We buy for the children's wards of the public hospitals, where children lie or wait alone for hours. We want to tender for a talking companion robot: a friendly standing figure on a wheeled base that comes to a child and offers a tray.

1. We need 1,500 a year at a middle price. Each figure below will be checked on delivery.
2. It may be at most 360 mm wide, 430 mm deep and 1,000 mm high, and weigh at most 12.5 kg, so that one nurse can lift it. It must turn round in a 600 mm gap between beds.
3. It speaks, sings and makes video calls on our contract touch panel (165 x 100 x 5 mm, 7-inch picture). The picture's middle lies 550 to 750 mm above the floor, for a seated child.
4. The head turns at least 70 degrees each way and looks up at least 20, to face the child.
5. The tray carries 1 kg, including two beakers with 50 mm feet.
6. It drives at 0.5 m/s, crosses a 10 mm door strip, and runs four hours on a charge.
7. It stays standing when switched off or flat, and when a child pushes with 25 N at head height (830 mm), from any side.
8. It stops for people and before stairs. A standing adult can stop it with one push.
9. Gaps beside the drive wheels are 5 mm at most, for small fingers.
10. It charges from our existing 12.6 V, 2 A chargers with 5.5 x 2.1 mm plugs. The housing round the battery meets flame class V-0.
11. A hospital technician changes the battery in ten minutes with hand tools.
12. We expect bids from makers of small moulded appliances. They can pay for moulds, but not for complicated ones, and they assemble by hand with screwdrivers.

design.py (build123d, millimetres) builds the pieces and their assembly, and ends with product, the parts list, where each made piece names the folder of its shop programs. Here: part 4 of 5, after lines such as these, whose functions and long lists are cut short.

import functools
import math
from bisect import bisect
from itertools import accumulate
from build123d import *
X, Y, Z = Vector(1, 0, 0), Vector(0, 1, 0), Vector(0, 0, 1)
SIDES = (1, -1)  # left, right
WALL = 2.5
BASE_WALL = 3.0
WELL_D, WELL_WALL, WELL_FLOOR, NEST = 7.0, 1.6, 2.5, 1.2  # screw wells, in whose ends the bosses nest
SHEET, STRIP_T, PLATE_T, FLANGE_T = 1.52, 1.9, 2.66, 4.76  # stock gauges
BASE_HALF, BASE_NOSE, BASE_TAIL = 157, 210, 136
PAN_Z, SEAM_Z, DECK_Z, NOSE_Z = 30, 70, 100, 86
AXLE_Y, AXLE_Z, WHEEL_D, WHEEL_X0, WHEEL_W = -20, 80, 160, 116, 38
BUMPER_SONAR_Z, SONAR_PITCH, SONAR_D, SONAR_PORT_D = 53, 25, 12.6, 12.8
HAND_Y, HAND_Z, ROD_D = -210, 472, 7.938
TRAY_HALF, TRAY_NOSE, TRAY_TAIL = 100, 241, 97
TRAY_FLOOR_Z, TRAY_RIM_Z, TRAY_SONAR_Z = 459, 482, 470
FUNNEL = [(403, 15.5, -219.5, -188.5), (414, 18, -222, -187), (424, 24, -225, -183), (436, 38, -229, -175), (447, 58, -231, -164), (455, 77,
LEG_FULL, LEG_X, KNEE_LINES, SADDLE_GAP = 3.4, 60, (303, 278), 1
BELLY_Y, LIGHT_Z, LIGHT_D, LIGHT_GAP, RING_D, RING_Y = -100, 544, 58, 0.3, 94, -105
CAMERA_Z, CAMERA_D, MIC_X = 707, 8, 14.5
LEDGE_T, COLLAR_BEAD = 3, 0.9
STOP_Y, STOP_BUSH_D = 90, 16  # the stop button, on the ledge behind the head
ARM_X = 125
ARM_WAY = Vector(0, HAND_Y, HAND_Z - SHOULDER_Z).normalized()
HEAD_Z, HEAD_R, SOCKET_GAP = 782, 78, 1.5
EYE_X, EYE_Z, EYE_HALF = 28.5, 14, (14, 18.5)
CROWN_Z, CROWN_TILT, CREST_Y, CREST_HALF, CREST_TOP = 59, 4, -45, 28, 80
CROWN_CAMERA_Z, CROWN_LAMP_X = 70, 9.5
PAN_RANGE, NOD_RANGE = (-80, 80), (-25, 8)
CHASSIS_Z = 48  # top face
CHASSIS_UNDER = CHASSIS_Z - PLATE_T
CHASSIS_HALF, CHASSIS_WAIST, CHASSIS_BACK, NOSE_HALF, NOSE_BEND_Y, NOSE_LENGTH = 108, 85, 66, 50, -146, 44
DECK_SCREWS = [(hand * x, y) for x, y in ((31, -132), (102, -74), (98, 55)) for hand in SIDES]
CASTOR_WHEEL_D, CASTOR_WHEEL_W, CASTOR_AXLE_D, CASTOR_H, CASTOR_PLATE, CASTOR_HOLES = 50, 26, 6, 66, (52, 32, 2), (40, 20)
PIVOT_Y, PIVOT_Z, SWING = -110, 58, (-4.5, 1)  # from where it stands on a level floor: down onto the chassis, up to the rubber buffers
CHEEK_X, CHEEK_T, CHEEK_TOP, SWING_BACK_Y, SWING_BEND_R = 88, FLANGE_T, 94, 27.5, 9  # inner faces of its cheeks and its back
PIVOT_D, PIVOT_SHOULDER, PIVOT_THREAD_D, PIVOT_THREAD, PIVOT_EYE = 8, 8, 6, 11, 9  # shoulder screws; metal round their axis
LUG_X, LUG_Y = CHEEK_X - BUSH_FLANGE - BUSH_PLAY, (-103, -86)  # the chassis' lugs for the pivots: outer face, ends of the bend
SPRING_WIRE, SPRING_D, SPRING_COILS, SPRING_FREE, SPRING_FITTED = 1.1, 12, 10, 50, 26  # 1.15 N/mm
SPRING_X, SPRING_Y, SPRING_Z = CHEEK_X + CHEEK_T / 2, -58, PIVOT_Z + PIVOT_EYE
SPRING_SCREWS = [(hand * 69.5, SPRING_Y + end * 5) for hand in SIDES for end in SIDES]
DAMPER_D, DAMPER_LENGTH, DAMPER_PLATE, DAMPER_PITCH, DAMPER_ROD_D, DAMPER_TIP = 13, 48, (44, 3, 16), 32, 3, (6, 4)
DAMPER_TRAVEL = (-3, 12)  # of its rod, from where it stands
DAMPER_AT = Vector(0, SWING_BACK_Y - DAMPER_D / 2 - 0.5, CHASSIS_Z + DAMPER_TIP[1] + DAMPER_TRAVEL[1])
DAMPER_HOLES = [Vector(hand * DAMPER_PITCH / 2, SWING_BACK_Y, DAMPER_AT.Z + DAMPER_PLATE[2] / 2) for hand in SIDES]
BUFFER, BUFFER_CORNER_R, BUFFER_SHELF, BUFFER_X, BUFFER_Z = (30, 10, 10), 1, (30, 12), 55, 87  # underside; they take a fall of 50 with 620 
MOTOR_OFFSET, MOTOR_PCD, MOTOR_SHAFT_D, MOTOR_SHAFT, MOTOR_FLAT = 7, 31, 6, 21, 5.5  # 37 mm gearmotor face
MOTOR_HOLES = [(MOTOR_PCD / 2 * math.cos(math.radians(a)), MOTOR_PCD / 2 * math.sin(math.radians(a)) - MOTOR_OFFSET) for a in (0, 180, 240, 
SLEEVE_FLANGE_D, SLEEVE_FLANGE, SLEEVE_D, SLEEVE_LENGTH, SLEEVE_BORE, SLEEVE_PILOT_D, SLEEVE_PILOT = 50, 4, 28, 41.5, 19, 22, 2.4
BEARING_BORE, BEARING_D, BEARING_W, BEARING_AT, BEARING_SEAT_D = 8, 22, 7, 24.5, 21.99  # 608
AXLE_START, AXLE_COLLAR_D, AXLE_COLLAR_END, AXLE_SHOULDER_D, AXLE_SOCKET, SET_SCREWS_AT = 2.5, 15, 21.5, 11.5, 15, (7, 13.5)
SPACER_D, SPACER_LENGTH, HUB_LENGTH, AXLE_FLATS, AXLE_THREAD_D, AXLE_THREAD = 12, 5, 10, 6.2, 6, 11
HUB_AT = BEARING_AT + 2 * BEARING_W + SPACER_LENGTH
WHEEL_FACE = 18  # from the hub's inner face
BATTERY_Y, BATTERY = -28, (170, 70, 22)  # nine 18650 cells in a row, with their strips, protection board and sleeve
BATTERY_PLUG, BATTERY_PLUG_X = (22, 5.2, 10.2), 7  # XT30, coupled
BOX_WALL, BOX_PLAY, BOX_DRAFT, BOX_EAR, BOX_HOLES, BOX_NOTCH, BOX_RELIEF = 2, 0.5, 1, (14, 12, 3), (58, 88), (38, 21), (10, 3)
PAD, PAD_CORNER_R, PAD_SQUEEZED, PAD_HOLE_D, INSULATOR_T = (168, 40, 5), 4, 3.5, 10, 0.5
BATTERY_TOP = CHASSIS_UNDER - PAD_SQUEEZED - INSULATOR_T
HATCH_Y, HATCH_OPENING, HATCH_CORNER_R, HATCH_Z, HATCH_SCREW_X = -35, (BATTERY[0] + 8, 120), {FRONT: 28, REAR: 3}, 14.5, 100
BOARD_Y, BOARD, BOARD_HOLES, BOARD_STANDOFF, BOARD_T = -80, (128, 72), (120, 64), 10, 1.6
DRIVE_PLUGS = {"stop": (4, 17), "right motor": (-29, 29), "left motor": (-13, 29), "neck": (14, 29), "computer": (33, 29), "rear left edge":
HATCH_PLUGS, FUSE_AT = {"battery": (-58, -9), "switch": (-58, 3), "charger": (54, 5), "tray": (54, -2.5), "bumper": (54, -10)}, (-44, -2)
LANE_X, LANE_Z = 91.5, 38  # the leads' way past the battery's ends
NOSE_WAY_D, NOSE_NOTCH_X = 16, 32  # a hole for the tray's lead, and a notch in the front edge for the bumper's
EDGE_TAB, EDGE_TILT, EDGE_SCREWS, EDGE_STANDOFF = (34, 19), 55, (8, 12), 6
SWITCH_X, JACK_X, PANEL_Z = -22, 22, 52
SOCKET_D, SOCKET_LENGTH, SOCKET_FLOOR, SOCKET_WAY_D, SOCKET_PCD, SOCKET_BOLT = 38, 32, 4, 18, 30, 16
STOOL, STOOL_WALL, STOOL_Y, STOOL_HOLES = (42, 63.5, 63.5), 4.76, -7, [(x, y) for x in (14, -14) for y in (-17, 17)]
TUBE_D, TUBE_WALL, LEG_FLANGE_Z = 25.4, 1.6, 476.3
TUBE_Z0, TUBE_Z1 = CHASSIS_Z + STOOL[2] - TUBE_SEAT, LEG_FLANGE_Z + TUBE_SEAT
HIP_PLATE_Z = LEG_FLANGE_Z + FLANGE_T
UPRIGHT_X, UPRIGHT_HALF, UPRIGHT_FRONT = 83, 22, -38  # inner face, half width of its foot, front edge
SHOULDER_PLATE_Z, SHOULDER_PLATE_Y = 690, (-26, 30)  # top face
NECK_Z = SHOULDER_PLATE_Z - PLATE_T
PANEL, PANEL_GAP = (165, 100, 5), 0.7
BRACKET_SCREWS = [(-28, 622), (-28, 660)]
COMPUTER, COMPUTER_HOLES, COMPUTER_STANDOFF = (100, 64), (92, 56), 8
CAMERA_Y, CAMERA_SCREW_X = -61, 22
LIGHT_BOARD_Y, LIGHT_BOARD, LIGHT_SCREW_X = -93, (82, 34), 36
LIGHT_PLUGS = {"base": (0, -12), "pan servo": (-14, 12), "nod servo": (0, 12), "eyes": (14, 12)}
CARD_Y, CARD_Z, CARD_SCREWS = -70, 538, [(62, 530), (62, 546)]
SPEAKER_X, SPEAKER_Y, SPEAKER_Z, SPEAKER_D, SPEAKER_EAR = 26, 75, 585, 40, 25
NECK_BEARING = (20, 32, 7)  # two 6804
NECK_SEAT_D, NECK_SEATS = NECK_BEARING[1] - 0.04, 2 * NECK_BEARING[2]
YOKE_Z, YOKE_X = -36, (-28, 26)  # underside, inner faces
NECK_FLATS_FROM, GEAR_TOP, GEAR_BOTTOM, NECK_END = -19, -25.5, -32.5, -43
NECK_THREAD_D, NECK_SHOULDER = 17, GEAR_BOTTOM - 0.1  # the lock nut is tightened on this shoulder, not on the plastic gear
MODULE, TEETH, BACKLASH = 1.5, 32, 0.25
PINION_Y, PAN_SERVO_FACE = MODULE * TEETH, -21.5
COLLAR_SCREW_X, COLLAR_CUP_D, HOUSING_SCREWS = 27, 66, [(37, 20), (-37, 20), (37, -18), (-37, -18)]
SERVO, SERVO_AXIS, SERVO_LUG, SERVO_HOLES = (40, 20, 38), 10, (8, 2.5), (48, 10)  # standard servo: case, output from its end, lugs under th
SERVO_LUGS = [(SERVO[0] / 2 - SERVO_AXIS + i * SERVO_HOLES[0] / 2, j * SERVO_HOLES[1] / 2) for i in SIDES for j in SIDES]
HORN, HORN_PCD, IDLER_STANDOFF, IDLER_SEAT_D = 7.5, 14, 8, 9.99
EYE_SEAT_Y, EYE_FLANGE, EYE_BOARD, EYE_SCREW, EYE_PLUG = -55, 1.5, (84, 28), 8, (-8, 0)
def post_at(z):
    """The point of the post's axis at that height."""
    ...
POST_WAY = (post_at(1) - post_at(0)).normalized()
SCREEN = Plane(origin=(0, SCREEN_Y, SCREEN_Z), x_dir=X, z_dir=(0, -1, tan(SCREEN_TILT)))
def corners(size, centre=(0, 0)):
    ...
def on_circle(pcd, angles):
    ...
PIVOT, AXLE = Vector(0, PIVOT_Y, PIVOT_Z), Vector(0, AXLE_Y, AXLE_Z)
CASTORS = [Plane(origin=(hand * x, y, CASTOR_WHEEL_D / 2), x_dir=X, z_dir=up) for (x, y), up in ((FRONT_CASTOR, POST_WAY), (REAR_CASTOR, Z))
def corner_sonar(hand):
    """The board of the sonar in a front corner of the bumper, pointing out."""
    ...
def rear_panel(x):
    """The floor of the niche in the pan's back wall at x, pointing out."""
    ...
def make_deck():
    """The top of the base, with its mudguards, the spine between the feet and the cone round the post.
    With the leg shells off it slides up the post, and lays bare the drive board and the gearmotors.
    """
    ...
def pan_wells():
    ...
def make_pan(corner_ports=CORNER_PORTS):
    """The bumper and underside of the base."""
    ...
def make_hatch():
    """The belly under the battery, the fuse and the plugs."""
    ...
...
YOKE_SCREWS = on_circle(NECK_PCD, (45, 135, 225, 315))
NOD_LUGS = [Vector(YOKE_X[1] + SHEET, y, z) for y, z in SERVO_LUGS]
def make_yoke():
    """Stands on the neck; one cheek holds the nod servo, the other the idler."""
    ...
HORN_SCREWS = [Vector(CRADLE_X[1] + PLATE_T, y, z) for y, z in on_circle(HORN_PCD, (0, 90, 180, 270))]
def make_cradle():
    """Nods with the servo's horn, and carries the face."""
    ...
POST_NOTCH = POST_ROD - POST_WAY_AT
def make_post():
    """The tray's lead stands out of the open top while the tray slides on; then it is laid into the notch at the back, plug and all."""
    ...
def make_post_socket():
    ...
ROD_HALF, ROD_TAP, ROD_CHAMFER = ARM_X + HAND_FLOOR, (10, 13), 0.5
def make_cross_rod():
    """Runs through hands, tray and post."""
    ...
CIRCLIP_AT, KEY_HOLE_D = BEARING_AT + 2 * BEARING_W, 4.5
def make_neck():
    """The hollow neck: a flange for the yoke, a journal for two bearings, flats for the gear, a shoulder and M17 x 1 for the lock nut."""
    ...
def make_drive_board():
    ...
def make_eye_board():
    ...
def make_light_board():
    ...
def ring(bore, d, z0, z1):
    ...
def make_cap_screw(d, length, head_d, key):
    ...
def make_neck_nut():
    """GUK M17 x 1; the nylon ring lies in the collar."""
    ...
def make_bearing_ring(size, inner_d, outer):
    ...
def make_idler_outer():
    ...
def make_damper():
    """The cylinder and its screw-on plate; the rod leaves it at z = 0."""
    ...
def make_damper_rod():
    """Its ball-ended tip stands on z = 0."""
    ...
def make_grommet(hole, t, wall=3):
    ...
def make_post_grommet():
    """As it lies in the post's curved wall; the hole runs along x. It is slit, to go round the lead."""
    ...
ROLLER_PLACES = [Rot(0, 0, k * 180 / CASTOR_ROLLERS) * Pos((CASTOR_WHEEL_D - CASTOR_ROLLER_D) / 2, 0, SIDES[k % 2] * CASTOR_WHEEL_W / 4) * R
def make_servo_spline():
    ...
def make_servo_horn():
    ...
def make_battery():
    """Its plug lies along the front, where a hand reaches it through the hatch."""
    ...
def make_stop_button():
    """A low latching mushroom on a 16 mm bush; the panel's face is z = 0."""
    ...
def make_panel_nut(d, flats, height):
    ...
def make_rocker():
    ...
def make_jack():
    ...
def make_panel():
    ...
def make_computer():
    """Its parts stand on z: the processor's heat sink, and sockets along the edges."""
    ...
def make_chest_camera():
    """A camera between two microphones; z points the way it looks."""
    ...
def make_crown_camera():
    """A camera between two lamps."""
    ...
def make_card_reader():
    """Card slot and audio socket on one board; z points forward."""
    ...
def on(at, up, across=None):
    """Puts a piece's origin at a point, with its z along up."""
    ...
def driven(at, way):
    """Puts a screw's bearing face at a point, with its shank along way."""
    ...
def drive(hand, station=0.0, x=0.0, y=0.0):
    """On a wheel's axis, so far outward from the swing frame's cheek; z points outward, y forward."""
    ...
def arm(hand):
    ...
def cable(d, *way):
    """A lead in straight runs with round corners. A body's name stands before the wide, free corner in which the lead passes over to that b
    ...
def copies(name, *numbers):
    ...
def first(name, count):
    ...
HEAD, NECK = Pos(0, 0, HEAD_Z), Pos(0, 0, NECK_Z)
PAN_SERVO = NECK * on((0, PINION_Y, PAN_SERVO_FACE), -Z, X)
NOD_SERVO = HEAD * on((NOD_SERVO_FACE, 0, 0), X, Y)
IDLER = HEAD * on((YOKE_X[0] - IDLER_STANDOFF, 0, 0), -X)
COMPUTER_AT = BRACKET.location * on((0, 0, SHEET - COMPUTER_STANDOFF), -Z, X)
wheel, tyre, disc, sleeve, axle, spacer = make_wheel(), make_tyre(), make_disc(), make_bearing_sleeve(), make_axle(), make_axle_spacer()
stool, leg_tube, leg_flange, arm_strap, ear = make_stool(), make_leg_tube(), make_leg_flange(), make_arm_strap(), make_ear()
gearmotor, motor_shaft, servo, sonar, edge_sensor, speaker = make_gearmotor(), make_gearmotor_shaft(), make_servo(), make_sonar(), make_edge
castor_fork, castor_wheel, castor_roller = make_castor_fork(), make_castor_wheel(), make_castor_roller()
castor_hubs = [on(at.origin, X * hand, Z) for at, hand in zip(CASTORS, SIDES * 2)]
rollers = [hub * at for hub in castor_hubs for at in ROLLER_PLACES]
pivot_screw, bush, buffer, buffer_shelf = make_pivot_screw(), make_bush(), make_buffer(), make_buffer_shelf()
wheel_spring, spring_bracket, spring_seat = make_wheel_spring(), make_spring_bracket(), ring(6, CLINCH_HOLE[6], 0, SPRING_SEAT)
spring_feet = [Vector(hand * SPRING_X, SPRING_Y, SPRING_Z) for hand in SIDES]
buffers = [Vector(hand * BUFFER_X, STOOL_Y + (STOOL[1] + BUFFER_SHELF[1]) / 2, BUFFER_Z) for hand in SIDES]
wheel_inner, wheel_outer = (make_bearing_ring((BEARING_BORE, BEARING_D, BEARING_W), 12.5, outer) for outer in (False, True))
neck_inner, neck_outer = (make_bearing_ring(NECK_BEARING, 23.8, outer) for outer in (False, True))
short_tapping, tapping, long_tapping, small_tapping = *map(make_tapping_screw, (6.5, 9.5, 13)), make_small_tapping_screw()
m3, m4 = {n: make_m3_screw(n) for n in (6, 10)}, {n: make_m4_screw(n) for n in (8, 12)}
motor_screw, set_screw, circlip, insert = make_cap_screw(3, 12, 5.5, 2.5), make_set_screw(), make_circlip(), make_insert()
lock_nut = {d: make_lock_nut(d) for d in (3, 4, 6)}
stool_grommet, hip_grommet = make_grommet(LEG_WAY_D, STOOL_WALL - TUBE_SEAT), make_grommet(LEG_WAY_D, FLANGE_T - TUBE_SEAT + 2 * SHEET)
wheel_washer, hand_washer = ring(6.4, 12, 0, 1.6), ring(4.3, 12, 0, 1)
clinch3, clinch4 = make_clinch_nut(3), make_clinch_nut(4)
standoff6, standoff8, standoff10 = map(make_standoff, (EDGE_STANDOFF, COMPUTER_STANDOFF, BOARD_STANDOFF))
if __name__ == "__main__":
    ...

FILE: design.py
    board_z, battery_z = CHASSIS_UNDER + BOARD_STANDOFF, BATTERY_TOP - BATTERY[2] / 2
    mirrored = lambda at, hand: Vector(hand * at.X, at.Y, at.Z)

    assembly = Compound(children=[
        make_chassis(),  # Chassis-1
        make_deck(),  # Deck-1
        make_pan(),  # Pan-1
        Pos(0, HATCH_Y, 0) * make_hatch(),  # Hatch-1
        *[on((x, y, CHASSIS_Z), -Z) * insert for x, y in DECK_SCREWS],  # Deck insert
        *[driven(at - Z * WELL_FLOOR, Z) * m4[12] for at in pan_wells()],  # Deck screw
        *[driven((hand * HATCH_SCREW_X, HATCH_Y, PAN_Z - WALL), Z) * tapping for hand in SIDES],  # Hatch screw
        *[drive(hand) * sleeve for hand in SIDES],  # Bearing sleeve
        *[drive(hand) * axle for hand in SIDES],  # Axle
        *[drive(hand, BEARING_AT + k * BEARING_W) * wheel_outer for hand in SIDES for k in (0, 1)],  # Wheel bearing outer
        *[drive(hand, BEARING_AT + k * BEARING_W) * wheel_inner for hand in SIDES for k in (0, 1)],  # Wheel bearing inner
        *[drive(hand, CIRCLIP_AT + 0.05) * circlip for hand in SIDES],  # Circlip
        *[drive(hand, CIRCLIP_AT) * spacer for hand in SIDES],  # Axle spacer
        *[drive(hand, -CHEEK_T) * gearmotor for hand in SIDES],  # Gearmotor
        *[drive(hand, -CHEEK_T) * motor_shaft for hand in SIDES],  # Gearmotor shaft
        *[drive(hand, SLEEVE_FLANGE, x, y) * motor_screw for hand in SIDES for x, y in MOTOR_HOLES],  # Motor screw
        *[drive(hand, z) * on((0, MOTOR_SHAFT_D / 2 - MOTOR_FLAT - 5, 0), -Y) * set_screw for hand in SIDES for z in SET_SCREWS_AT],  # Set screw
        *[drive(hand, HUB_AT) * wheel for hand in SIDES],  # Wheel
        *[drive(hand, HUB_AT) * tyre for hand in SIDES],  # Tyre
        *[drive(hand, HUB_AT + HUB_LENGTH) * wheel_washer for hand in SIDES],  # Wheel washer
        *[drive(hand, HUB_AT + HUB_LENGTH + 1.6) * lock_nut[6] for hand in SIDES],  # Wheel nut
        *[drive(hand, HUB_AT + WHEEL_FACE) * disc for hand in SIDES],  # Hub cap
        *[at.location * castor_fork for at in CASTORS],  # Castor fork
        *[at * castor_wheel for at in castor_hubs],  # Castor wheel
        *[at * castor_roller for at in rollers],  # Castor roller
        *[at * driven(Z * -CASTOR_PLATE[2], Z) * m4[12] for at in CASTOR_SCREWS],  # Castor screw
        *[at * Pos(0, 0, PLATE_T) * lock_nut[4] for at in CASTOR_SCREWS],  # Castor nut
        make_swing_frame(),  # Swing frame-1
        *[on(PIVOT + X * hand * CHEEK_X, X * -hand) * bush for hand in SIDES],  # Pivot bush
        *[on(PIVOT + X * hand * LUG_X, X * hand) * pivot_screw for hand in SIDES],  # Pivot screw
        *[on(PIVOT + X * hand * (LUG_X - PLATE_T), X * -hand, Y) * lock_nut[6] for hand in SIDES],  # Pivot nut
        *[Location(at) * wheel_spring for at in spring_feet],  # Wheel spring
        *[on((0, SPRING_Y, 0), Z, X * hand) * spring_bracket for hand in SIDES],  # Spring bracket
        *[on(at + Z * (SPRING_FITTED + STRIP_T), -Z) * spring_seat for at in spring_feet],  # Spring seat
        *[Pos(x, y, CHASSIS_Z + STRIP_T) * clinch4 for x, y in SPRING_SCREWS],  # Spring bracket nut
        *[driven((x, y, CHASSIS_UNDER), Z) * m4[8] for x, y in SPRING_SCREWS],  # Spring bracket screw
        Location(DAMPER_AT) * make_damper(),  # Damper-1
        Pos(0, DAMPER_AT.Y, CHASSIS_Z) * make_damper_rod(),  # Damper rod-1
        *[driven(at - Y * DAMPER_PLATE[1], Y) * m4[8] for at in DAMPER_HOLES],  # Damper screw
        *[Location(at + Z * BUFFER[2]) * buffer_shelf for at in buffers],  # Buffer shelf
        *[Location(at) * buffer for at in buffers],  # Buffer
        Pos(0, BATTERY_Y, BATTERY_TOP + INSULATOR_T) * make_battery_pad(),  # Battery pad-1
        Pos(0, BATTERY_Y, BATTERY_TOP) * make_battery_insulator(),  # Battery insulator-1
        Pos(0, BATTERY_Y, battery_z) * make_battery(),  # Battery-1
        Pos(0, BATTERY_Y, 0) * make_battery_box(),  # Battery box-1
        *[driven((x, y, CHASSIS_UNDER - BOX_EAR[2]), Z) * m4[8] for x, y in BOX_SCREWS],  # Box screw
        *[Pos(x, y, CHASSIS_Z) * clinch4 for x, y in BOX_SCREWS],  # Box nut
        *[Pos(x, y, CHASSIS_UNDER) * standoff10 for x, y in BOARD_SCREWS],  # Board standoff
        Pos(0, BOARD_Y, board_z) * make_drive_board(),  # Drive board-1
        *[driven((x, y, board_z + BOARD_T), -Z) * m3[6] for x, y in BOARD_SCREWS],  # Board screw
        on((0, -BASE_NOSE + 8, BUMPER_SONAR_Z), -Y, X) * sonar,  # Sonar-1
        on((0, -TRAY_NOSE + 8.5, TRAY_SONAR_Z), -Y, X) * sonar,  # Sonar-2
        *[corner_sonar(hand).location * sonar for hand in SIDES],  # Sonar
        *[at * edge_sensor for at in TRAY_EDGE_SENSORS + REAR_EDGE_SENSORS],  # Edge sensor
        *[seat.offset(BOARD_T).location * short_tapping for seat in TRAY_EDGE_PILOTS],  # Tray sensor screw
        *[at * on((hand * EDGE_SCREWS[0], 0, BOARD_T + EDGE_STANDOFF), -Z) * standoff6 for at in REAR_EDGE_SENSORS for hand in SIDES],  # Sensor standoff
        *[at * driven((hand * EDGE_SCREWS[0], 0, 0), Z) * m3[6] for at in REAR_EDGE_SENSORS for hand in SIDES],  # Sensor screw
        rear_panel(SWITCH_X).location * make_rocker(),  # Main switch-1
        rear_panel(JACK_X).location * make_jack(),  # Charge socket-1
        rear_panel(JACK_X).offset(-BASE_WALL).location * make_panel_nut(8, 13, 4),  # Charge socket nut-1

        *[Pos(hand * LEG_X, STOOL_Y, CHASSIS_Z + STOOL[2] / 2) * stool for hand in SIDES],  # Stool
        *[Pos(hand * LEG_X, 0, TUBE_Z0) * leg_tube for hand in SIDES],  # Leg tube
        *[Pos(hand * LEG_X, 0, LEG_FLANGE_Z) * leg_flange for hand in SIDES],  # Leg flange
        *[on((hand * LEG_X, 0, TUBE_Z0), -Z) * stool_grommet for hand in SIDES],  # Stool grommet
        *[driven((x, y, CHASSIS_UNDER), Z) * m4[8] for x, y in STOOL_SCREWS],  # Stool screw
        make_left_leg_front(),  # Left leg front-1
        make_left_leg_rear(),  # Left leg rear-1
        make_right_leg_front(),  # Right leg front-1
        make_right_leg_rear(),  # Right leg rear-1
        *[driven(mirrored(at, hand) + Y * WELL_FLOOR, -Y) * tapping for hand in SIDES for at in leg_joints()],  # Leg screw

        POST_SOCKET * make_post_socket(),  # Post socket-1
        *[SOCKET.location * driven((x, y, -PLATE_T), Z) * m4[8] for x, y in SOCKET_SCREWS],  # Socket screw
        SOCKET.offset(SOCKET_FLOOR).location * make_post(),  # Post-1
        on(SOCKET.origin, -POST_WAY) * make_grommet(NOSE_WAY_D, PLATE_T, 2),  # Nose grommet-1
        SOCKET.offset(SOCKET_FLOOR + POST_NOTCH).location * Rot(0, 0, 90) * make_post_grommet(),  # Post grommet-1
        POST_SOCKET * driven((SOCKET_D / 2, 0, SOCKET_BOLT), -X) * make_cap_screw(4, 40, 7, 3),  # Post bolt-1
        make_tray(),  # Tray-1
        make_tray_lid(),  # Tray lid-1
        *[driven(at + Z * WALL, -Z) * tapping for at in CUP_JOINTS],  # Tray screw
        *[driven(at - Z * WELL_FLOOR, Z) * tapping for at in TRAY_JOINTS],  # Tray screw
        on((0, HAND_Y, HAND_Z), X) * make_cross_rod(),  # Cross rod-1
        *[on((hand * ROD_HALF, HAND_Y, HAND_Z), X * hand) * hand_washer for hand in SIDES],  # Hand washer
        *[driven((hand * (ROD_HALF + 1), HAND_Y, HAND_Z), X * -hand) * m4[8] for hand in SIDES],  # Hand screw
        *[on((hand * (ARM_X + HAND_FACE.Z), HAND_Y, HAND_Z), X * hand, Y) * disc for hand in SIDES],  # Hand disc

        Pos(0, 0, HIP_PLATE_Z) * make_hip_plate(),  # Hip plate-1
        make_left_upright(),  # Left upright-1
        make_right_upright(),  # Right upright-1
        *[driven((x, y, HIP_PLATE_Z + 2 * SHEET), -Z) * m4[8] for x, y in HIP_SCREWS],  # Hip screw
        *[Pos(hand * LEG_X, 0, TUBE_Z1) * hip_grommet for hand in SIDES],  # Hip grommet
        *[on((x, y, NECK_Z - SHEET), -Z) * clinch4 for x, y in TOP_SCREWS],  # Top nut
        *[on(at - Y * SHEET, -Y) * clinch4 for at in REAR_WELLS],  # Rear nut
        make_shoulder_plate(),  # Shoulder plate-1
        *[driven((x, y, SHOULDER_PLATE_Z), -Z) * m4[8] for x, y in TOP_SCREWS],  # Top screw
        *[on(arm_eye(hand) - X * hand * (SHEET / 2 + PLATE_T), X * -hand) * clinch4 for hand in SIDES],  # Shoulder nut
        make_screen_bracket(),  # Screen bracket-1
        *[on((hand * (UPRIGHT_X - SHEET), y, z), X * -hand) * clinch3 for hand in SIDES for y, z in BRACKET_SCREWS],  # Bracket nut
        *[driven((hand * (UPRIGHT_X + SHEET), y, z), X * -hand) * m3[6] for hand in SIDES for y, z in BRACKET_SCREWS],  # Bracket screw
        SCREEN.offset(-WALL - PANEL_GAP).location * make_panel(),  # Touch panel-1
        *[COMPUTER_AT * Pos(x, y, -COMPUTER_STANDOFF) * standoff8 for x, y in corners(COMPUTER_HOLES)],  # Computer standoff
        COMPUTER_AT * make_computer(),  # Computer-1
        *[COMPUTER_AT * Pos(x, y, BOARD_T) * m3[6] for x, y in corners(COMPUTER_HOLES)],  # Computer screw
        make_torso_front(),  # Torso front-1
        *[on(at, Y) * insert for at in FRONT_POSTS],  # Torso insert
        *[driven(at + Y * SHEET, -Y) * m4[8] for at in FRONT_POSTS],  # Front screw
        on((0, LIGHT_BOARD_Y, LIGHT_Z), -Y) * make_chest_lens(),  # Chest lens-1
        on((0, LIGHT_BOARD_Y + BOARD_T, LIGHT_Z), -Y, X) * make_light_board(),  # Light board-1
        *[driven(at + Y * BOARD_T, -Y) * tapping for at in LIGHT_POSTS],  # Light screw
        on((0, CAMERA_Y, CAMERA_Z), -Y, X) * make_chest_camera(),  # Chest camera-1
        *[driven(at + Y * BOARD_T, -Y) * small_tapping for at in CAMERA_POSTS],  # Camera screw
        on((0, CARD_Y, CARD_Z), -Y, X) * make_card_reader(),  # Card reader-1
        *[driven(at + Y * BOARD_T, -Y) * tapping for at in CARD_POSTS],  # Card screw
        make_torso_rear(),  # Torso rear-1
        *[on((hand * SPEAKER_X, SPEAKER_Y, SPEAKER_Z), -Y, X) * speaker for hand in SIDES],  # Speaker
        *[driven(at - Y * 1.5, Y) * tapping for at in SPEAKER_POSTS],  # Speaker screw
        *[driven(at + Y * WELL_FLOOR, -Y) * m4[8] for at in REAR_WELLS],  # Rear screw
        *[driven(at + Y * WELL_FLOOR, -Y) * tapping for at in SHELL_JOINTS[:2]],  # Shoulder cover screw
        *[driven(at + Y * WELL_FLOOR, -Y) * tapping for at in SHELL_JOINTS[2:]],  # Hip cover screw
        make_collar(),  # Collar-1
        STOP_AT.offset(LEDGE_T).location * make_stop_button(),  # Stop button-1
        STOP_AT.location * make_panel_nut(STOP_BUSH_D, 19, 3),  # Stop button nut-1
        *[driven((hand * COLLAR_SCREW_X, 0, SHOULDER_PLATE_Z + WALL), -Z) * long_tapping for hand in SIDES],  # Collar screw

        arm(1) * make_left_arm_outer(),  # Left arm outer-1
        arm(1) * make_left_arm_inner(),  # Left arm inner-1
        arm(-1) * make_right_arm_outer(),  # Right arm outer-1

        arm(-1) * make_right_arm_inner(),  # Right arm inner-1
        *[arm(hand) * arm_strap for hand in SIDES],  # Arm strap
        *[arm(hand) * driven((at.X, 0, hand * (WELL_FLOOR - at.Z)), Z * -hand) * tapping for hand in SIDES for at in ARM_JOINTS],  # Arm screw
        *[driven(arm_eye(hand) + X * hand * SHEET / 2, X * -hand) * m4[8] for hand in SIDES],  # Shoulder screw

        NECK * make_neck_housing(),  # Neck housing-1
        *[driven((x, y, SHOULDER_PLATE_Z), -Z) * tapping for x, y in HOUSING_SCREWS],  # Housing screw
        *[NECK * Pos(0, 0, -depth) * neck_outer for depth in (NECK_BEARING[2], NECK_SEATS)],  # Neck bearing outer
        *[NECK * Pos(0, 0, -depth) * neck_inner for depth in (NECK_BEARING[2], NECK_SEATS)],  # Neck bearing inner
        NECK * make_neck(),  # Neck-1
        NECK * make_neck_gear(),  # Neck gear-1
        NECK * Pos(0, 0, NECK_SHOULDER) * make_neck_nut(),  # Neck nut-1
        PAN_SERVO * servo,  # Pan servo-1
        PAN_SERVO * Rot(0, 0, -180 / TEETH) * make_servo_spline(),  # Pan servo spline-1
        *[PAN_SERVO * Pos(x, y, -SERVO_LUG[0]) * tapping for x, y in SERVO_LUGS],  # Pan servo screw
        NECK * Pos(0, PINION_Y, 0) * Rot(0, 0, 180 / TEETH) * make_pan_pinion(),  # Pan pinion-1
        PAN_SERVO * Pos(0, 0, 9) * m3[6],  # Pinion screw-1
        HEAD * make_yoke(),  # Yoke-1
        *[HEAD * driven((x, y, YOKE_Z + SHEET), -Z) * m3[6] for x, y in YOKE_SCREWS],  # Yoke screw
        NOD_SERVO * servo,  # Nod servo-1
        NOD_SERVO * make_servo_horn(),  # Nod servo horn-1
        *[NOD_SERVO * Pos(x, y, -SERVO_LUG[0]) * m3[10] for x, y in SERVO_LUGS],  # Nod servo screw
        *[HEAD * on(at - X * SHEET, -X, Z) * lock_nut[3] for at in NOD_LUGS],  # Nod servo nut
        IDLER * Pos(0, 0, -IDLER_STANDOFF) * standoff8,  # Idler standoff-1
        IDLER * make_bearing_ring((3, 10, 4), 4.8, False),  # Idler bearing inner-1
        IDLER * make_idler_outer(),  # Idler bearing outer-1
        IDLER * Pos(0, 0, 4) * ring(3.1, 6, 0, 0.5),  # Idler shim-1
        IDLER * Pos(0, 0, 4.5) * m3[10],  # Idler screw-1
        HEAD * make_cradle(),  # Cradle-1
        *[HEAD * driven(at, -X) * m3[6] for at in HORN_SCREWS],  # Horn screw

        HEAD * make_head_front(),  # Head front-1
        *[HEAD * driven(at + Y * PLATE_T, -Y) * tapping for at in CRADLE_POSTS],  # Cradle screw
        HEAD * make_left_eye(),  # Left eye-1
        HEAD * make_right_eye(),  # Right eye-1
        HEAD * on((0, EYE_POSTS[0].Y + BOARD_T, EYE_Z), -Y, X) * make_eye_board(),  # Eye board-1
        *[HEAD * driven(at + Y * BOARD_T, -Y) * tapping for at in EYE_POSTS],  # Eye screw
        HEAD * make_crown(),  # Crown-1
        HEAD * on((0, CREST_Y + 3.2, CROWN_CAMERA_Z), -Y, X) * make_crown_camera(),  # Crown camera-1
        *[HEAD * ear_plane(hand).location * ear for hand in SIDES],  # Ear
        HEAD * make_head_rear(),  # Head rear-1
        *[HEAD * driven(at + Y * WELL_FLOOR, -Y) * long_tapping for at, _ in head_wells()],  # Head screw
    ])

    WHITE, ORANGE, BLACK, ZINC = "white plastic", "#ee7414 plastic", "black plastic", "zinc steel"
    made = lambda material, finish, *names: {n: {"folder": n.lower().replace(" ", "_"), "material": material, "finish": finish} for n in names}
    standard = lambda size, *names: {n: {"bought": size} for n in names}
    unit = lambda name, finish, material, grams, **more: {"bought": name, "finish": finish, "material": material, "grams": grams, **more}
    thread = lambda d, pitch, start, end, male=False: {"male": male, "d": d, "pitch": pitch, "from": list(start), "to": list(end)}
    put = lambda names, way, travel, **more: {"put": [names] if isinstance(names, str) else names, "from": list(way), "travel": travel, **more}
    led = lambda names, *path: {"put": [names] if isinstance(names, str) else names, "path": [list(move) for move in path]}
    start = lambda *names: {"put": list(names)}
    group = lambda name, *steps: {"group": name, "steps": list(steps)}

    GEARMOTOR = "DC gear motor 37 mm 12 V 12 W 4000 rpm 50:1 with two-channel magnetic encoder, stall 3.5 A"
    SERVO_NAME = "servo 40 x 20 metal gear 5 V 0.9 N m with potentiometer and overload clutch"
    DAMPER = "linear oil damper in a screw-on housing, stroke 15, 15 N at 20 mm/s, return spring 2 N"
    CASTOR, IDLER_NAME = "omni wheel castor 50 mm, two rows of polyurethane rollers, 66 high, 30 kg", "flanged ball bearing F623ZZ 3 x 10 x 4"
    pieces = {
        **made("ABS V0", BLACK, "Deck", "Pan", "Hatch", "Battery box"), **made("PC V0", BLACK, "Battery insulator"), **made("rubber NR", "black rubber", "Buffer"),
        **made("ABS", WHITE, "Torso front", "Torso rear", "Collar", "Tray", "Tray lid", "Head front", "Head rear"),
        **made("ABS", ORANGE, "Left leg front", "Left leg rear", "Right leg front", "Right leg rear", "Left arm outer", "Left arm inner", "Right arm outer", "Right arm inner", "Ear"),
        "Hand disc": {"folder": "disc", "material": "ABS", "finish": WHITE}, "Hub cap": {"folder": "disc", "material": "ABS", "finish": BLACK},
        **made("PC", BLACK, "Crown"), **made("PC", "#5a3cf0 plastic", "Left eye", "Right eye"), **made("PC", "#2a28b4 plastic", "Chest lens"),
        **made("PA6-GF30", "#2c2c30 plastic", "Wheel"), **made("TPE", "black rubber", "Tyre"), **made("foam", "dark grey plastic", "Battery pad"),
        **made("acetal (POM)", "natural plastic", "Neck housing", "Neck gear"), **made("PA6", "black plastic", "Pan pinion"),
        **made("structural steel S355", ZINC, "Chassis", "Swing frame"),
        **made("mild steel S235", ZINC, "Stool", "Buffer shelf", "Leg tube", "Leg flange", "Shoulder plate", "Cradle"),
        **made("steel DC01", ZINC, "Spring bracket", "Hip plate", "Left upright", "Right upright", "Screen bracket", "Arm strap", "Yoke"),
        **made("free-cutting steel 11SMnPb30", ZINC, "Axle", "Axle spacer", "Cross rod"),
        **made("aluminium 6061-T6", "aluminium", "Bearing sleeve", "Post socket", "Neck"),
        **made("stainless steel 304", "stainless steel", "Post"), **made("spring steel", "steel", "Wheel spring"),
        **made("FR4", "green plastic", "Drive board", "Eye board", "Light board"),
        "Gearmotor": unit(GEARMOTOR, "steel", "steel", 195, threads=[thread(3, 0.5, (x, y, 0), (x, y, -5)) for x, y in MOTOR_HOLES]),
        "Gearmotor shaft": unit(GEARMOTOR, "steel", "steel", 6),
        "Castor fork": unit(CASTOR, ZINC, "steel", 59), "Castor wheel": unit(CASTOR, BLACK, "PA6", 36), "Castor roller": unit(CASTOR, "black rubber", "TPU", 2),
        "Damper": unit(DAMPER, "grey plastic", "acetal (POM)", 9), "Damper rod": unit(DAMPER, "steel", "steel", 2.5),
        "Pivot bush": unit("flanged plain bearing 8 x 10 x 5.5, polymer", "dark grey plastic", "PA6-GF30", 0.4),
        "Pivot screw": unit("socket shoulder screw 8 x 8, M6", "blackened steel", "steel", 11, threads=[thread(PIVOT_THREAD_D, 1, (0, 0, 0), (0, 0, -PIVOT_THREAD), True)]),
        "Pan servo": unit(SERVO_NAME, BLACK, "PA6", 52), "Pan servo spline": unit(SERVO_NAME, "brass", "brass", 3, threads=[thread(3, 0.5, (0, 0, 7), (0, 0, 1))]),
        "Nod servo": unit(SERVO_NAME, BLACK, "PA6", 52),
        "Nod servo horn": unit(SERVO_NAME, "aluminium", "aluminium", 6, threads=[thread(3, 0.5, (x, y, HORN), (x, y, HORN - 3)) for x, y in on_circle(HORN_PCD, (0, 90, 180, 270))]),
        "Battery": unit("Li-ion battery pack 3S3P 18650 11.1 V 7.8 Ah with protection board, thermistor and XT30 plug", "#2860c0 plastic", "PVC", 460),
        "Touch panel": unit("7-inch 1024 x 600 touch panel 5 V 2.5 W", "#3aa0e0 plastic", "glass", 150),
        "Computer": unit("tablet-class main board 5 V 5 W with Wi-Fi, amplifier and heat sink", "green plastic", "FR4", 70),
        "Chest camera": unit("USB camera module with two microphones 5 V 0.6 W", "#303030 plastic", "FR4", 5),
        "Crown camera": unit("USB camera module with two lamps 5 V 0.6 W", "#70747c plastic", "FR4", 3),
        "Card reader": unit("microSD and audio extension board", BLACK, "FR4", 4),
        "Speaker": unit("loudspeaker 40 mm 4 ohm 3 W", BLACK, "steel", 35),
        "Sonar": unit("ultrasonic range module 40 kHz 5 V 0.1 W, three-wire", BLACK, "FR4", 7),
        "Edge sensor": unit("time-of-flight range sensor module 940 nm class 1, 40 to 1300 mm, 100 Hz, three-wire pulse-width output, 5 V 0.15 W", BLACK, "FR4", 1.5),
        "Stop button": unit("latching stop button 16 mm, normally closed, 10 A", "#c0281e plastic", "PC", 18, threads=[thread(16, 1, (0, 0, 0), (0, 0, -12), True)]),
        "Stop button nut": unit("panel nut M16 x 1", BLACK, "PA6", 1, threads=[thread(16, 1, (0, 0, 0), (0, 0, -3))]),
        "Charge socket nut": unit("panel nut M8 x 1", ZINC, "brass", 3, threads=[thread(8, 1, (0, 0, 0), (0, 0, -4))]),
        "Neck nut": unit("self-locking slotted nut GUK M17 x 1", ZINC, "steel", 19, threads=[thread(NECK_THREAD_D, 1, (0, 0, 0), (0, 0, -8.6))]),
        "Idler bearing inner": unit(IDLER_NAME, "steel", "steel", 0.4), "Idler bearing outer": unit(IDLER_NAME, "steel", "steel", 1.5),
        "Idler shim": {"bought": "shim DIN 988 3 x 6 x 0.5", "finish": "steel", "material": "steel"}, "Hand washer": unit("large washer DIN 9021 M4", ZINC, "steel", 0.8),
        "Circlip": unit("bore circlip DIN 472 22 x 1", "blackened steel", "spring steel", 1, flexible=True),
        **{name: unit(f"rubber grommet for a {hole} mm hole, {panel} mm panel", "black rubber", "rubber", grams)
           for name, hole, panel, grams in (("Nose grommet", 16, 2.5, 1), ("Stool grommet", 20, 2.5, 1.2), ("Hip grommet", 20, 5.5, 1.7))},
        "Post grommet": unit("split rubber grommet for an 8 mm hole, 1.2 mm panel", "black rubber", "rubber", 0.2),
        **standard("BEARING 608", "Wheel bearing inner", "Wheel bearing outer"), **standard("BEARING 6804", "Neck bearing inner", "Neck bearing outer"),
        **standard("SWITCH rocker", "Main switch"), **standard("JACK 5.5x2.1", "Charge socket"),
        **standard("TAPPING 2.9x9.5", "Leg screw", "Arm screw", "Tray screw", "Light screw", "Card screw", "Speaker screw", "Shoulder cover screw", "Hip cover screw", "Housing screw", "Pan servo screw", "Cradle screw", "Eye screw", "Hatch screw"),
        **standard("TAPPING 2.9x13", "Collar screw", "Head screw"), **standard("TAPPING 2.9x6.5", "Tray sensor screw"), **standard("TAPPING 2.2x6.5", "Camera screw"),
        # Machine screws and set screws that have no lock nut are bought with a locking patch, which their names leave out
        **standard("ISO7045 M3x10", "Idler screw", "Nod servo screw"),
        **standard("ISO7045 M3x6", "Board screw", "Sensor screw", "Bracket screw", "Computer screw", "Pinion screw", "Yoke screw", "Horn screw"),
        **standard("ISO7380 M4x12", "Deck screw", "Castor screw"),
        **standard("ISO7380 M4x8", "Socket screw", "Hand screw", "Hip screw", "Front screw", "Rear screw", "Box screw", "Stool screw", "Top screw", "Shoulder screw", "Spring bracket screw", "Damper screw"),
        **standard("ISO4762 M3x12", "Motor screw"), **standard("ISO4762 M4x40", "Post bolt"), **standard("ISO4026 M4x5", "Set screw"),
        **standard("ISO7040 M6", "Wheel nut", "Pivot nut"), **standard("ISO10511 M4", "Castor nut"), **standard("ISO10511 M3", "Nod servo nut"),
        **standard("ISO7089 M6", "Wheel washer"), **standard("INSERT M4x6", "Deck insert", "Torso insert"),
        **standard("CLINCH M4", "Top nut", "Rear nut", "Shoulder nut", "Box nut", "Spring bracket nut"), **standard("CLINCH M3", "Bracket nut"),
        **standard("STANDOFF M3x10", "Board standoff"), **standard("STANDOFF M3x8", "Computer standoff", "Idler standoff"),
        **standard("STANDOFF M3x6", "Sensor standoff"), **standard("STANDOFF M6x6", "Spring seat"),
    }

    HANDS = [(1, 1, "Left", "left"), (2, -1, "Right", "right")]  # copy, side, names
    CASTOR_NAMES = list(enumerate(("left castor", "right castor", "left rear castor", "right rear castor"), 1))
    ROLLER_NAMES = [(f"{name} wheel", f"{name} roller {k + 1}") for _, name in CASTOR_NAMES for k in range(len(ROLLER_PLACES))]
    share = lambda name, n, count: copies(name, *range((n - 1) * count + 1, n * count + 1))  # the copies on side n

    bodies = {
        "frame": ["Chassis-1"],
        **{f"{side} wheel": [f"{p}-{n}" for p in ("Wheel", "Tyre", "Axle", "Axle spacer", "Gearmotor shaft", "Wheel washer", "Wheel nut", "Hub cap")] + share("Wheel bearing inner", n, 2) + share("Set screw", n, 2)
           for n, _, _, side in HANDS},
        "swing frame": ["Swing frame-1", *first("Pivot bush", 2), *first("Gearmotor", 2), *first("Bearing sleeve", 2), *first("Wheel bearing outer", 4), *first("Circlip", 2), *first("Motor screw", 8),
                        "Damper-1", *first("Damper screw", 2)],
        "damper rod": ["Damper rod-1"],
        **{f"{name} wheel": [f"Castor wheel-{n}"] for n, name in CASTOR_NAMES},
        **{name: [f"Castor roller-{n}"] for n, (_, name) in enumerate(ROLLER_NAMES, 1)},
        "pinion": ["Pan pinion-1", "Pan servo spline-1", "Pinion screw-1"],
        "neck": ["Neck-1", "Neck gear-1", "Neck nut-1", "Yoke-1", "Nod servo-1", "Idler standoff-1", "Idler bearing inner-1", "Idler shim-1", "Idler screw-1",
                 *first("Neck bearing inner", 2), *first("Yoke screw", 4), *first("Nod servo screw", 4), *first("Nod servo nut", 4)],
        "head": ["Head front-1", "Head rear-1", "Crown-1", "Crown camera-1", "Left eye-1", "Right eye-1", "Eye board-1", "Cradle-1", "Nod servo horn-1", "Idler bearing outer-1",
                 *first("Ear", 2), *first("Horn screw", 4), *first("Cradle screw", 4), *first("Eye screw", 2), *first("Head screw", 4)],
    }

    joins = [["Battery pad-1", "Chassis-1", "glue"], ["Battery insulator-1", "Battery pad-1", "glue"], ["Touch panel-1", "Screen bracket-1", "glue"],
             *([name, "Pan-1", "glue"] for name in copies("Sonar", 1, 3, 4)), ["Sonar-2", "Tray-1", "glue"], ["Crown camera-1", "Crown-1", "glue"],
             ["Main switch-1", "Pan-1", "snap"], ["Nose grommet-1", "Chassis-1", "snap"], ["Post grommet-1", "Post-1", "snap"],
             ["Idler standoff-1", "Yoke-1", "press"], ["Idler bearing outer-1", "Cradle-1", "press"]]
    for names, host, how in ((first("Deck insert", 6), "Deck-1", "press"), (first("Torso insert", 4), "Torso front-1", "press"), (first("Board standoff", 6) + first("Box nut", 4) + first("Sensor standoff", 4), "Chassis-1", "press"),
                             (first("Pivot bush", 2), "Swing frame-1", "press"), (first("Shoulder nut", 2), "Shoulder plate-1", "press"), (first("Neck bearing outer", 2), "Neck housing-1", "press"),
                             (first("Bracket nut", 4) + first("Computer standoff", 4), "Screen bracket-1", "press")):
        joins += [[name, host, how] for name in names]
    for n, hand, Side, side in HANDS:
        joins += [[f"Leg tube-{n}", f"Stool-{n}", "weld"], [f"Leg flange-{n}", f"Leg tube-{n}", "weld"], [f"Buffer shelf-{n}", f"Stool-{n}", "weld"],  # MIG fillets
                  [f"Buffer-{n}", f"Buffer shelf-{n}", "glue"], *([name, f"Spring bracket-{n}", "press"] for name in [f"Spring seat-{n}", *share("Spring bracket nut", n, 2)]),
                  [f"Tyre-{n}", f"Wheel-{n}", "overmould"], [f"Hub cap-{n}", f"Wheel-{n}", "snap"], [f"Hand disc-{n}", f"{Side} arm outer-1", "snap"],
                  [f"Circlip-{n}", f"Bearing sleeve-{n}", "snap"], [f"Stool grommet-{n}", f"Stool-{n}", "snap"], [f"Hip grommet-{n}", f"Leg flange-{n}", "snap"]]
        joins += [[name, f"{Side} upright-1", "press"] for name in share("Top nut", n, 2) + share("Rear nut", n, 3)]
        joins += [[name, f"Bearing sleeve-{n}", "press"] for name in share("Wheel bearing outer", n, 2)]

    hinge = lambda name, base, moves, at, axis, **more: {"name": name, "type": "hinge", "on": base, "moves": moves, "at": list(at), "axis": list(axis), **more}
    joints = [
        hinge("wheel swing", "frame", "swing frame", PIVOT, X, range=list(SWING)),
        {"name": "damper", "type": "slide", "on": "swing frame", "moves": "damper rod", "at": list(DAMPER_AT), "axis": list(Z), "range": list(DAMPER_TRAVEL)},
        *[hinge(f"{side} wheel", "swing frame", f"{side} wheel", AXLE + X * hand * (WHEEL_X0 + WHEEL_W / 2), X) for _, hand, _, side in HANDS],
        *[hinge(f"{name} roll", "frame", f"{name} wheel", at.origin, X) for (_, name), at in zip(CASTOR_NAMES, CASTORS)],
        *[hinge(name, hub, name, at.position, Plane(at).z_dir) for (hub, name), at in zip(ROLLER_NAMES, rollers)],
        hinge("neck pan", "frame", "neck", (0, 0, NECK_Z), Z, range=list(PAN_RANGE)),
        hinge("pan pinion", "frame", "pinion", (0, PINION_Y, NECK_Z + GEAR_TOP), Z),
        hinge("neck nod", "neck", "head", (0, 0, HEAD_Z), X, range=list(NOD_RANGE)),
    ]

    # ---------------------------------------------------------------- order of assembly
    order = []
    for n, hand, Side, side in HANDS:
        out = X * hand
        inner, outer = share("Wheel bearing inner", n, 2), share("Wheel bearing outer", n, 2)
        order += [
            group(f"{side} column", start(f"Stool-{n}"), put(f"Leg tube-{n}", Z, 20), put(f"Leg flange-{n}", Z, 20), put(f"Buffer shelf-{n}", Y, 20),
                  put(f"Buffer-{n}", -Z, 15), led(f"Stool grommet-{n}", Z * -10, out * -40)),
            group(f"{side} spring bracket", start(f"Spring bracket-{n}"), put(f"Spring seat-{n}", Z, 10), put(share("Spring bracket nut", n, 2), Z, 8)),
            group(f"{side} sleeve", start(f"Bearing sleeve-{n}"), put([outer[0], inner[0]], out, 25), put([outer[1], inner[1]], out, 20), put(f"Circlip-{n}", out, 10), put(f"Axle-{n}", -out, 70)),
            group(f"{side} wheel", start(f"Wheel-{n}"), put(f"Tyre-{n}", out, 45)),
            group(f"{side} upright", start(f"{Side} upright-1"), put(share("Top nut", n, 2), -Z, 8), put(share("Rear nut", n, 3), -Y, 8)),
            group(f"{side} arm", start(f"{Side} arm outer-1"), put(f"Arm strap-{n}", -out, 15), put(f"{Side} arm inner-1", -out, 30), put(share("Arm screw", n, 4), -out, 45)),
        ]
    order += [
        group("deck", start("Deck-1"), put(first("Deck insert", 6), -Z, 12)),
        group("pan", start("Pan-1"), put("Sonar-1", Y, 15), *(put(f"Sonar-{n + 2}", -corner_sonar(hand).z_dir, 15) for n, hand, _, _ in HANDS),
              put(["Main switch-1", "Charge socket-1"], rear_panel(0).z_dir, 35), put("Charge socket nut-1", -rear_panel(0).z_dir, 30)),
        group("swing frame", start("Swing frame-1"), put("Pivot bush-1", -X, 8), put("Pivot bush-2", X, 8), put(["Damper-1", "Damper rod-1"], -Y, 15), put(first("Damper screw", 2), -Y, 12)),
        group("battery", start("Battery box-1"), put("Battery-1", Z, 35)),
        group("collar", start("Collar-1"), put("Stop button-1", STOP_AT.z_dir, 30), put("Stop button nut-1", -STOP_AT.z_dir, 30)),
        group("screen", start("Screen bracket-1"), put(first("Computer standoff", 4), SCREEN.z_dir, 15), put(share("Bracket nut", 1, 2), -X, 8), put(share("Bracket nut", 2, 2), X, 8),
              put("Computer-1", -SCREEN.z_dir, 20), put(first("Computer screw", 4), -SCREEN.z_dir, 12), put("Touch panel-1", SCREEN.z_dir, 20)),
        group("shoulder plate", start("Shoulder plate-1"), put("Shoulder nut-1", -X, 8), put("Shoulder nut-2", X, 8)),
        group("cradle", start("Cradle-1"), put(["Idler bearing outer-1", "Idler bearing inner-1"], -X, 10)),
        group("neck", start("Neck housing-1"), put(["Neck bearing outer-2", "Neck bearing inner-2"], Z, 20), put(["Neck bearing outer-1", "Neck bearing inner-1"], Z, 15),
              put("@shoulder plate", Z, 40), put(first("Housing screw", 4), Z, 15),
              put(["Pan servo-1", "Pan servo spline-1"], -Z, 45), put(first("Pan servo screw", 4), -Z, 20)),
        group("chest", start("Torso front-1"), put(first("Torso insert", 4), Y, 12), put("Chest lens-1", Y, 20), put("Light board-1", Y, 15), put(first("Light screw", 2), Y, 15),
              put("Chest camera-1", Y, 20), put(first("Camera screw", 2), Y, 12), led("Card reader-1", X * -5, Y * 15), put(first("Card screw", 2), Y, 15)),
        group("back", start("Torso rear-1"), put(first("Speaker", 2), -Y, 20), put(first("Speaker screw", 4), -Y, 15)),
        group("tray", start("Tray-1"), led("Sonar-2", Y * 9, Z * 30),
              *(put(names, Plane(at).z_dir, 25) for n, at in enumerate(TRAY_EDGE_SENSORS, 1) for names in (f"Edge sensor-{n}", share("Tray sensor screw", n, 2)))),
        group("face", start("Head front-1"), put(["Left eye-1", "Right eye-1"], Y, 30), put("Eye board-1", Y, 15), put(first("Eye screw", 2), Y, 15)),
        group("crown", start("Crown-1"), led("Crown camera-1", Y * 6, Z * -25)),
        group("head", start("Yoke-1"), put("Idler standoff-1", X, 12), put("Neck-1", -Z, 20), put(first("Yoke screw", 4), Z, 12),
              put(["Nod servo-1", "Nod servo horn-1"], X, 50), put(first("Nod servo screw", 4), X, 15), put(first("Nod servo nut", 4), -X, 8),
              put("@cradle", -Y, 40), put(first("Horn screw", 4), X, 12), put("Idler shim-1", -X, 8), put("Idler screw-1", -X, 15),
              put("@face", -Y, 60), put(first("Cradle screw", 4), Y, 15), put("@crown", Z, 30), put(first("Ear", 2), Y, 12), put("Head rear-1", Y, 90), put(first("Head screw", 4), Y, 105)),

        start("Chassis-1"), put(first("Board standoff", 6), -Z, 15), put(first("Box nut", 4), Z, 8), put("Nose grommet-1", -POST_WAY, 10),
        *[step for n, (_, plane) in enumerate(EDGE_FOLDS, 1)
          for step in (put(share("Sensor standoff", n, 2), plane.z_dir, 10), put(f"Edge sensor-{n + 2}", -plane.z_dir, 10), put(share("Sensor screw", n, 2), -plane.z_dir, 12))],
        put("@swing frame", Z, 60), *[step for n, hand, _, _ in HANDS for step in (put(f"Pivot screw-{n}", X * hand, 25), put(f"Pivot nut-{n}", X * -hand, 10))],
        *[step for n, at in enumerate(CASTORS, 1)
          for step in (put([f"Castor fork-{n}", f"Castor wheel-{n}", *share("Castor roller", n, len(ROLLER_PLACES))], -at.z_dir, 30),
                       put(share("Castor screw", n, 4), -at.z_dir, 70), put(share("Castor nut", n, 4), at.z_dir, 10))],
        put("Post socket-1", POST_WAY, 20), put(first("Socket screw", 3), -POST_WAY, 15),
    ]
    for n, hand, Side, side in HANDS:  # the motor is slipped into its column, and the two go in together
        order += [led([f"@{side} column", f"Gearmotor-{n}", f"Gearmotor shaft-{n}"], (Z - Y) * 3, X * -hand * 22, Z * 60), put(share("Stool screw", n, 4), -Z, 12),
                  put(f"@{side} sleeve", X * hand, 30), put(share("Motor screw", n, 4), X * hand, 15), put(share("Set screw", n, 2), Y, 20),
                  put(f"Wheel spring-{n}", Z, 15), put(f"@{side} spring bracket", Z, 35), put(share("Spring bracket screw", n, 2), -Z, 12)]
    # With the board screwed down, the motors and the rear edge sensors are plugged in, and so are the three leads that are pushed up the legs. The tray's lead goes in with the post.
    # Its plug, and those of the pan's switch, socket and sonars, hang in the battery opening, and are pushed up into the board before the battery goes in.
    order += [put("Battery pad-1", -Z, 10), put("Battery insulator-1", -Z, 10), put("Drive board-1", Z, 30), put(first("Board screw", 6), Z, 12),
              put("@deck", Z, 450), put("Post-1", POST_WAY, 100), put("Post bolt-1", Plane(POST_SOCKET).x_dir, 45), put("@pan", -Z, 80), put(first("Deck screw", 6), -Z, 30)]
    for n, hand, Side, side in HANDS:
        out = X * hand
        order += [put(f"Axle spacer-{n}", out, 30), put(f"@{side} wheel", out, 50), put(f"Wheel washer-{n}", out, 15), put(f"Wheel nut-{n}", out, 15), put(f"Hub cap-{n}", out, 15)]
    order += [
        put("Hip plate-1", Z, 20), put("@left upright", Z, 20), put("@right upright", Z, 20), put(first("Hip screw", 8), Z, 15), put(first("Hip grommet", 2), Z, 15),
        put("@screen", -Y, 40), put(share("Bracket screw", 1, 2), X, 12), put(share("Bracket screw", 2, 2), -X, 12), put("@neck", Z, 60), put(first("Top screw", 4), Z, 12),
        led("@chest", Y * -110, Z * 300), put(first("Front screw", 4), Y, 15), put("@collar", Z, 70), put(first("Collar screw", 2), Z, 20),
        put("@head", Z, 100), put("Neck gear-1", -Z, 35), put("Neck nut-1", -Z, 15), put("Pan pinion-1", -Z, 15), put("Pinion screw-1", -Z, 12),
        *[step for n, hand, _, side in HANDS for step in (put(f"@{side} arm", ARM_WAY, 70), put(f"Shoulder screw-{n}", X * hand, 15))],
        put("@back", Y, 70), put(first("Rear screw", 6), Y, 60), put(first("Shoulder cover screw", 2) + first("Hip cover screw", 2), Y, 75),
        *[step for n, hand, Side, _ in HANDS for step in (led(f"{Side} leg front-1", Y * -65, (hand * 1.5, -20, 14), Y * -180), put(f"{Side} leg rear-1", Y, 100), put(share("Leg screw", n, 6), Y, 95))],
        put("@tray", POST_WAY, 95, turn={"at": list(post_at(FUNNEL[0][0] + 1)), "axis": list(X), "angle": 6}),  # tipped forward, to pass the chest light
        put("Post grommet-1", SOCKET.y_dir, 8), put("Cross rod-1", X, 310), *[put(f"{name}-{n}", X * hand, 20) for n, hand, _, _ in HANDS for name in ("Hand washer", "Hand screw", "Hand disc")],
        led("Tray lid-1", Z * 4, (0, -4, 7), (0, -12, 4)), put(copies("Tray screw", 1, 2), Z, 15), put(copies("Tray screw", 3, 4), -Z, 30),
        put("@battery", -Z, 35), put(first("Box screw", 4), -Z, 30), put("Hatch-1", -Z, 20), put(first("Hatch screw", 2), -Z, 20),
    ]

    # ---------------------------------------------------------------- cables
    # Rails. Pack: 11.1 V, 7.8 Ah, through a 10 A blade fuse behind the hatch and the main switch; a 12.6 V, 2 A charger feeds it from the rear socket through an ideal diode.
    #        No two plugs behind the hatch are alike, and a diode behind the switch blows the fuse if a pack is wired the wrong way round.
    #        Motors: 11.1 V, 7 A at most, through a relay. 5 V, 5 A from the drive board's converter, in three branches with a resettable fuse each: computer, panel and
    #        cameras 2 A (2.5 A), servos at stall and lamps 2.2 A (2.5 A), sensors and stop loop 0.3 A (0.5 A). 3.3 V, 0.1 A: controller and encoders.
    # The stop button lies in the 5 V loop that holds the relay in and the neck's MOSFET on; its lead runs down the right leg. When the loop opens, the servos are dead at once,
    # and in 10 ms the relay takes the bridges off the pack and puts 2.2 ohm across them, into which the motors brake with 0.8 N m from full speed.
    # Each gearmotor has a DRV8871 (3.5 A), which brakes by shorting it; its six-core lead also brings the encoder to the controller. No axis has a holding brake.
    # Each gearmotor gives 3 N m at stall and 74 rpm running free, on 11.1 V; at its rated 1 N m it takes 1.2 A.
    # Each sonar and floor-edge sensor has 5 V, ground and a pin of the controller. One five-core lead runs to the bumper's middle sonar and branches there to the corners';
    # one runs up the post to the tray's sonar and branches to the front edge sensors. The rear two have a lead each. A floor that reads too far, or not at all, stops the wheels.
    # 5 V and the serial line run up the left leg to the computer, which serves panel, cameras, card reader and speakers. It has a heat sink, and no fan.
    # 5 V and four signals run up the right leg to the light board, which hands them on to the pan servo (1.1 A fuse) and, through the neck, to nod servo (1.1 A) and eyes (0.2 A).
    place = lambda frame, *at: (frame * Pos(*at)).position
    plug = lambda name, z: [(DRIVE_PLUGS[name][0], BOARD_Y + DRIVE_PLUGS[name][1], height) for height in (board_z + BOARD_T, z)]  # and the corner over it
    hatch_plug = lambda name, z: [(HATCH_PLUGS[name][0], BOARD_Y + HATCH_PLUGS[name][1], height) for height in (board_z, z)]
    past_battery = lambda hand, x: [(hand * LANE_X, BOARD_Y, LANE_Z + 1), (hand * LANE_X, 25, LANE_Z), (x, CHASSIS_BACK + 2, LANE_Z)]
    edge_socket = lambda sensor, out: [place(sensor, 0, 5 + more, BOARD_T + 1.5) for more in (out, 0)]
    light_plug = lambda name: [(LIGHT_PLUGS[name][0], LIGHT_BOARD_Y + BOARD_T + back, LIGHT_Z + LIGHT_PLUGS[name][1]) for back in (0, 32)]
    port = lambda x, row, out=16: [place(COMPUTER_AT, x, row * 28, BOARD_T + 6 + more) for more in (0, out)]
    terminals = lambda x, depth: [rear_panel(x).offset(-depth - more).origin for more in (30, 0)]
    up_the_leg = lambda hand: [(hand * 9, 12, 84), (hand * LEG_X, 11, 84), (hand * LEG_X, 0, 114), (hand * LEG_X, 0, 522)]
    up_the_neck = lambda x, y, top: ["neck", (x, y, NECK_Z + NECK_END - 26), (x, y, HEAD_Z + top)]
    post_way, battery_plug_y = SOCKET.offset(SOCKET_FLOOR + POST_NOTCH).origin, BATTERY_Y - (BATTERY[1] + BATTERY_PLUG[1]) / 2
    bumper_fork, tray_fork = Vector(21, 11 - BASE_NOSE, BUMPER_SONAR_Z), Vector(21, 11.5 - TRAY_NOSE, TRAY_SONAR_Z)  # the leads branch at these two sonars' plugs
    stop_tags = [place(STOP_AT.location, 0, -y, LEDGE_T - 21) for y in (24, 7)]
    cables = [
        cable(4, *hatch_plug("battery", 26), (-22, -88, 26), *((BATTERY_PLUG_X - BATTERY_PLUG[0] / 2 - ahead, battery_plug_y, battery_z) for ahead in (10, 0))),
        cable(4, *hatch_plug("switch", 26), *past_battery(-1, SWITCH_X), *terminals(SWITCH_X, 17)),
        cable(3, *hatch_plug("charger", 27), *past_battery(1, JACK_X), *terminals(JACK_X, 13)),
        cable(2.5, *plug("stop", 72), (-2, -30, 70), (-2, 12, 70), (-LEG_X - 4.2, 13, 76), (-LEG_X - 4.2, 0, 110), (-LEG_X - 4.2, 0, 530), (-48, 56, 630), stop_tags[0] - X * 30, *stop_tags),
        *[cable(3.5, *plug(f"{side} motor", 68), "swing frame", (hand * 8 - 5, -46, 90), place(drive(hand, -CHEEK_T), 0, 3 - MOTOR_OFFSET, -69.5)) for _, hand, _, side in HANDS],
        *[cable(2.5, *plug(f"rear {side} edge", 80), (hand * 3, -40, 108), (hand * 12, 8, 106), (hand * 12, 38, 94), (hand * 60, 72, 84), *edge_socket(sensor, 22))
          for (_, hand, _, side), sensor in zip(HANDS, REAR_EDGE_SENSORS)],
        cable(3, *hatch_plug("bumper", 30), (19, -92, 37), (19, -150, 37), (NOSE_NOTCH_X, -166, 37), (NOSE_NOTCH_X, -190, 37), (NOSE_NOTCH_X + 2, bumper_fork.Y, BUMPER_SONAR_Z), bumper_fork),
        *[cable(2, bumper_fork, bumper_fork + (hand * 4, 2, 17), (hand * 45, bumper_fork.Y, 66), (hand * 85, -195, BUMPER_SONAR_Z),
                *(place(corner_sonar(hand).location, x, 0, -BOARD_T - 1.5) for x in (27, 21))) for hand in SIDES],
        cable(3, *hatch_plug("tray", 30), (13, -86, 36.5), place(POST_SOCKET, 0, 3.9, -9), post_way, post_way + SOCKET.y_dir * 30, post_way + SOCKET.y_dir * 30 + X * 36,
              tray_fork + X * 15, tray_fork),
        *[cable(1.8, tray_fork, *((18 + hand * 3, y, 464) for y in (-216, -160)), *edge_socket(sensor, 6.5)) for hand, sensor in zip(SIDES, TRAY_EDGE_SENSORS)],
        cable(4, *plug("computer", 93), (9, -33, 94), *up_the_leg(1), *port(32, 1, 26)[::-1]),
        cable(4, *plug("neck", 94), (-9, -33, 96), *up_the_leg(-1), *light_plug("base")[::-1]),
        cable(2, *port(-32, 1, 10), place(COMPUTER_AT, -64, 20, BOARD_T + 16), place(COMPUTER_AT, -64, 20, -COMPUTER_STANDOFF)),
        cable(2, *port(16, -1), *((16, CAMERA_Y + BOARD_T + back, CAMERA_Z) for back in (13, 0))),

        cable(2, *port(16, 1), (20, -54, 582), *((74, CARD_Y + BOARD_T + back, CARD_Z) for back in (14, 0))),
        *[cable(1.4, *port(x + core, 1, 24), *((hand * SPEAKER_X + core, SPEAKER_Y - 18 - ahead, SPEAKER_Z) for ahead in (16, 0))) for x, hand in ((0, 1), (-16, -1)) for core in (-1.5, 1.5)],
        cable(2.5, *light_plug("pan servo"), (-38, PINION_Y, 620), *(place(PAN_SERVO, x, 0, -33) for x in (-38, -SERVO_AXIS))),
        cable(2.5, *light_plug("nod servo"), (2, 34, 572), (2, 34, 620), *up_the_neck(2.4, -1.4, -22), (5, -22, HEAD_Z - 20), *(place(NOD_SERVO, x, 0, -33) for x in (-22, -SERVO_AXIS))),
        cable(2.5, *light_plug("eyes"), (-6, 38, 568), (-6, 38, 606), *up_the_neck(-2.4, -1.4, -30),
              "head", (-10, -1.4, HEAD_Z + EYE_Z), (EYE_PLUG[0], EYE_POSTS[0].Y + BOARD_T, HEAD_Z + EYE_Z)),
        cable(2.5, *port(-32, -1), (-44, 2.8, 622), *up_the_neck(0, 2.8, -30),
              "head", (-15, 4, HEAD_Z + 16), (-14, -30, HEAD_Z + 22), *((0, CREST_Y + 4.2 + back, HEAD_Z + CROWN_CAMERA_Z) for back in (12, 0))),
    ]
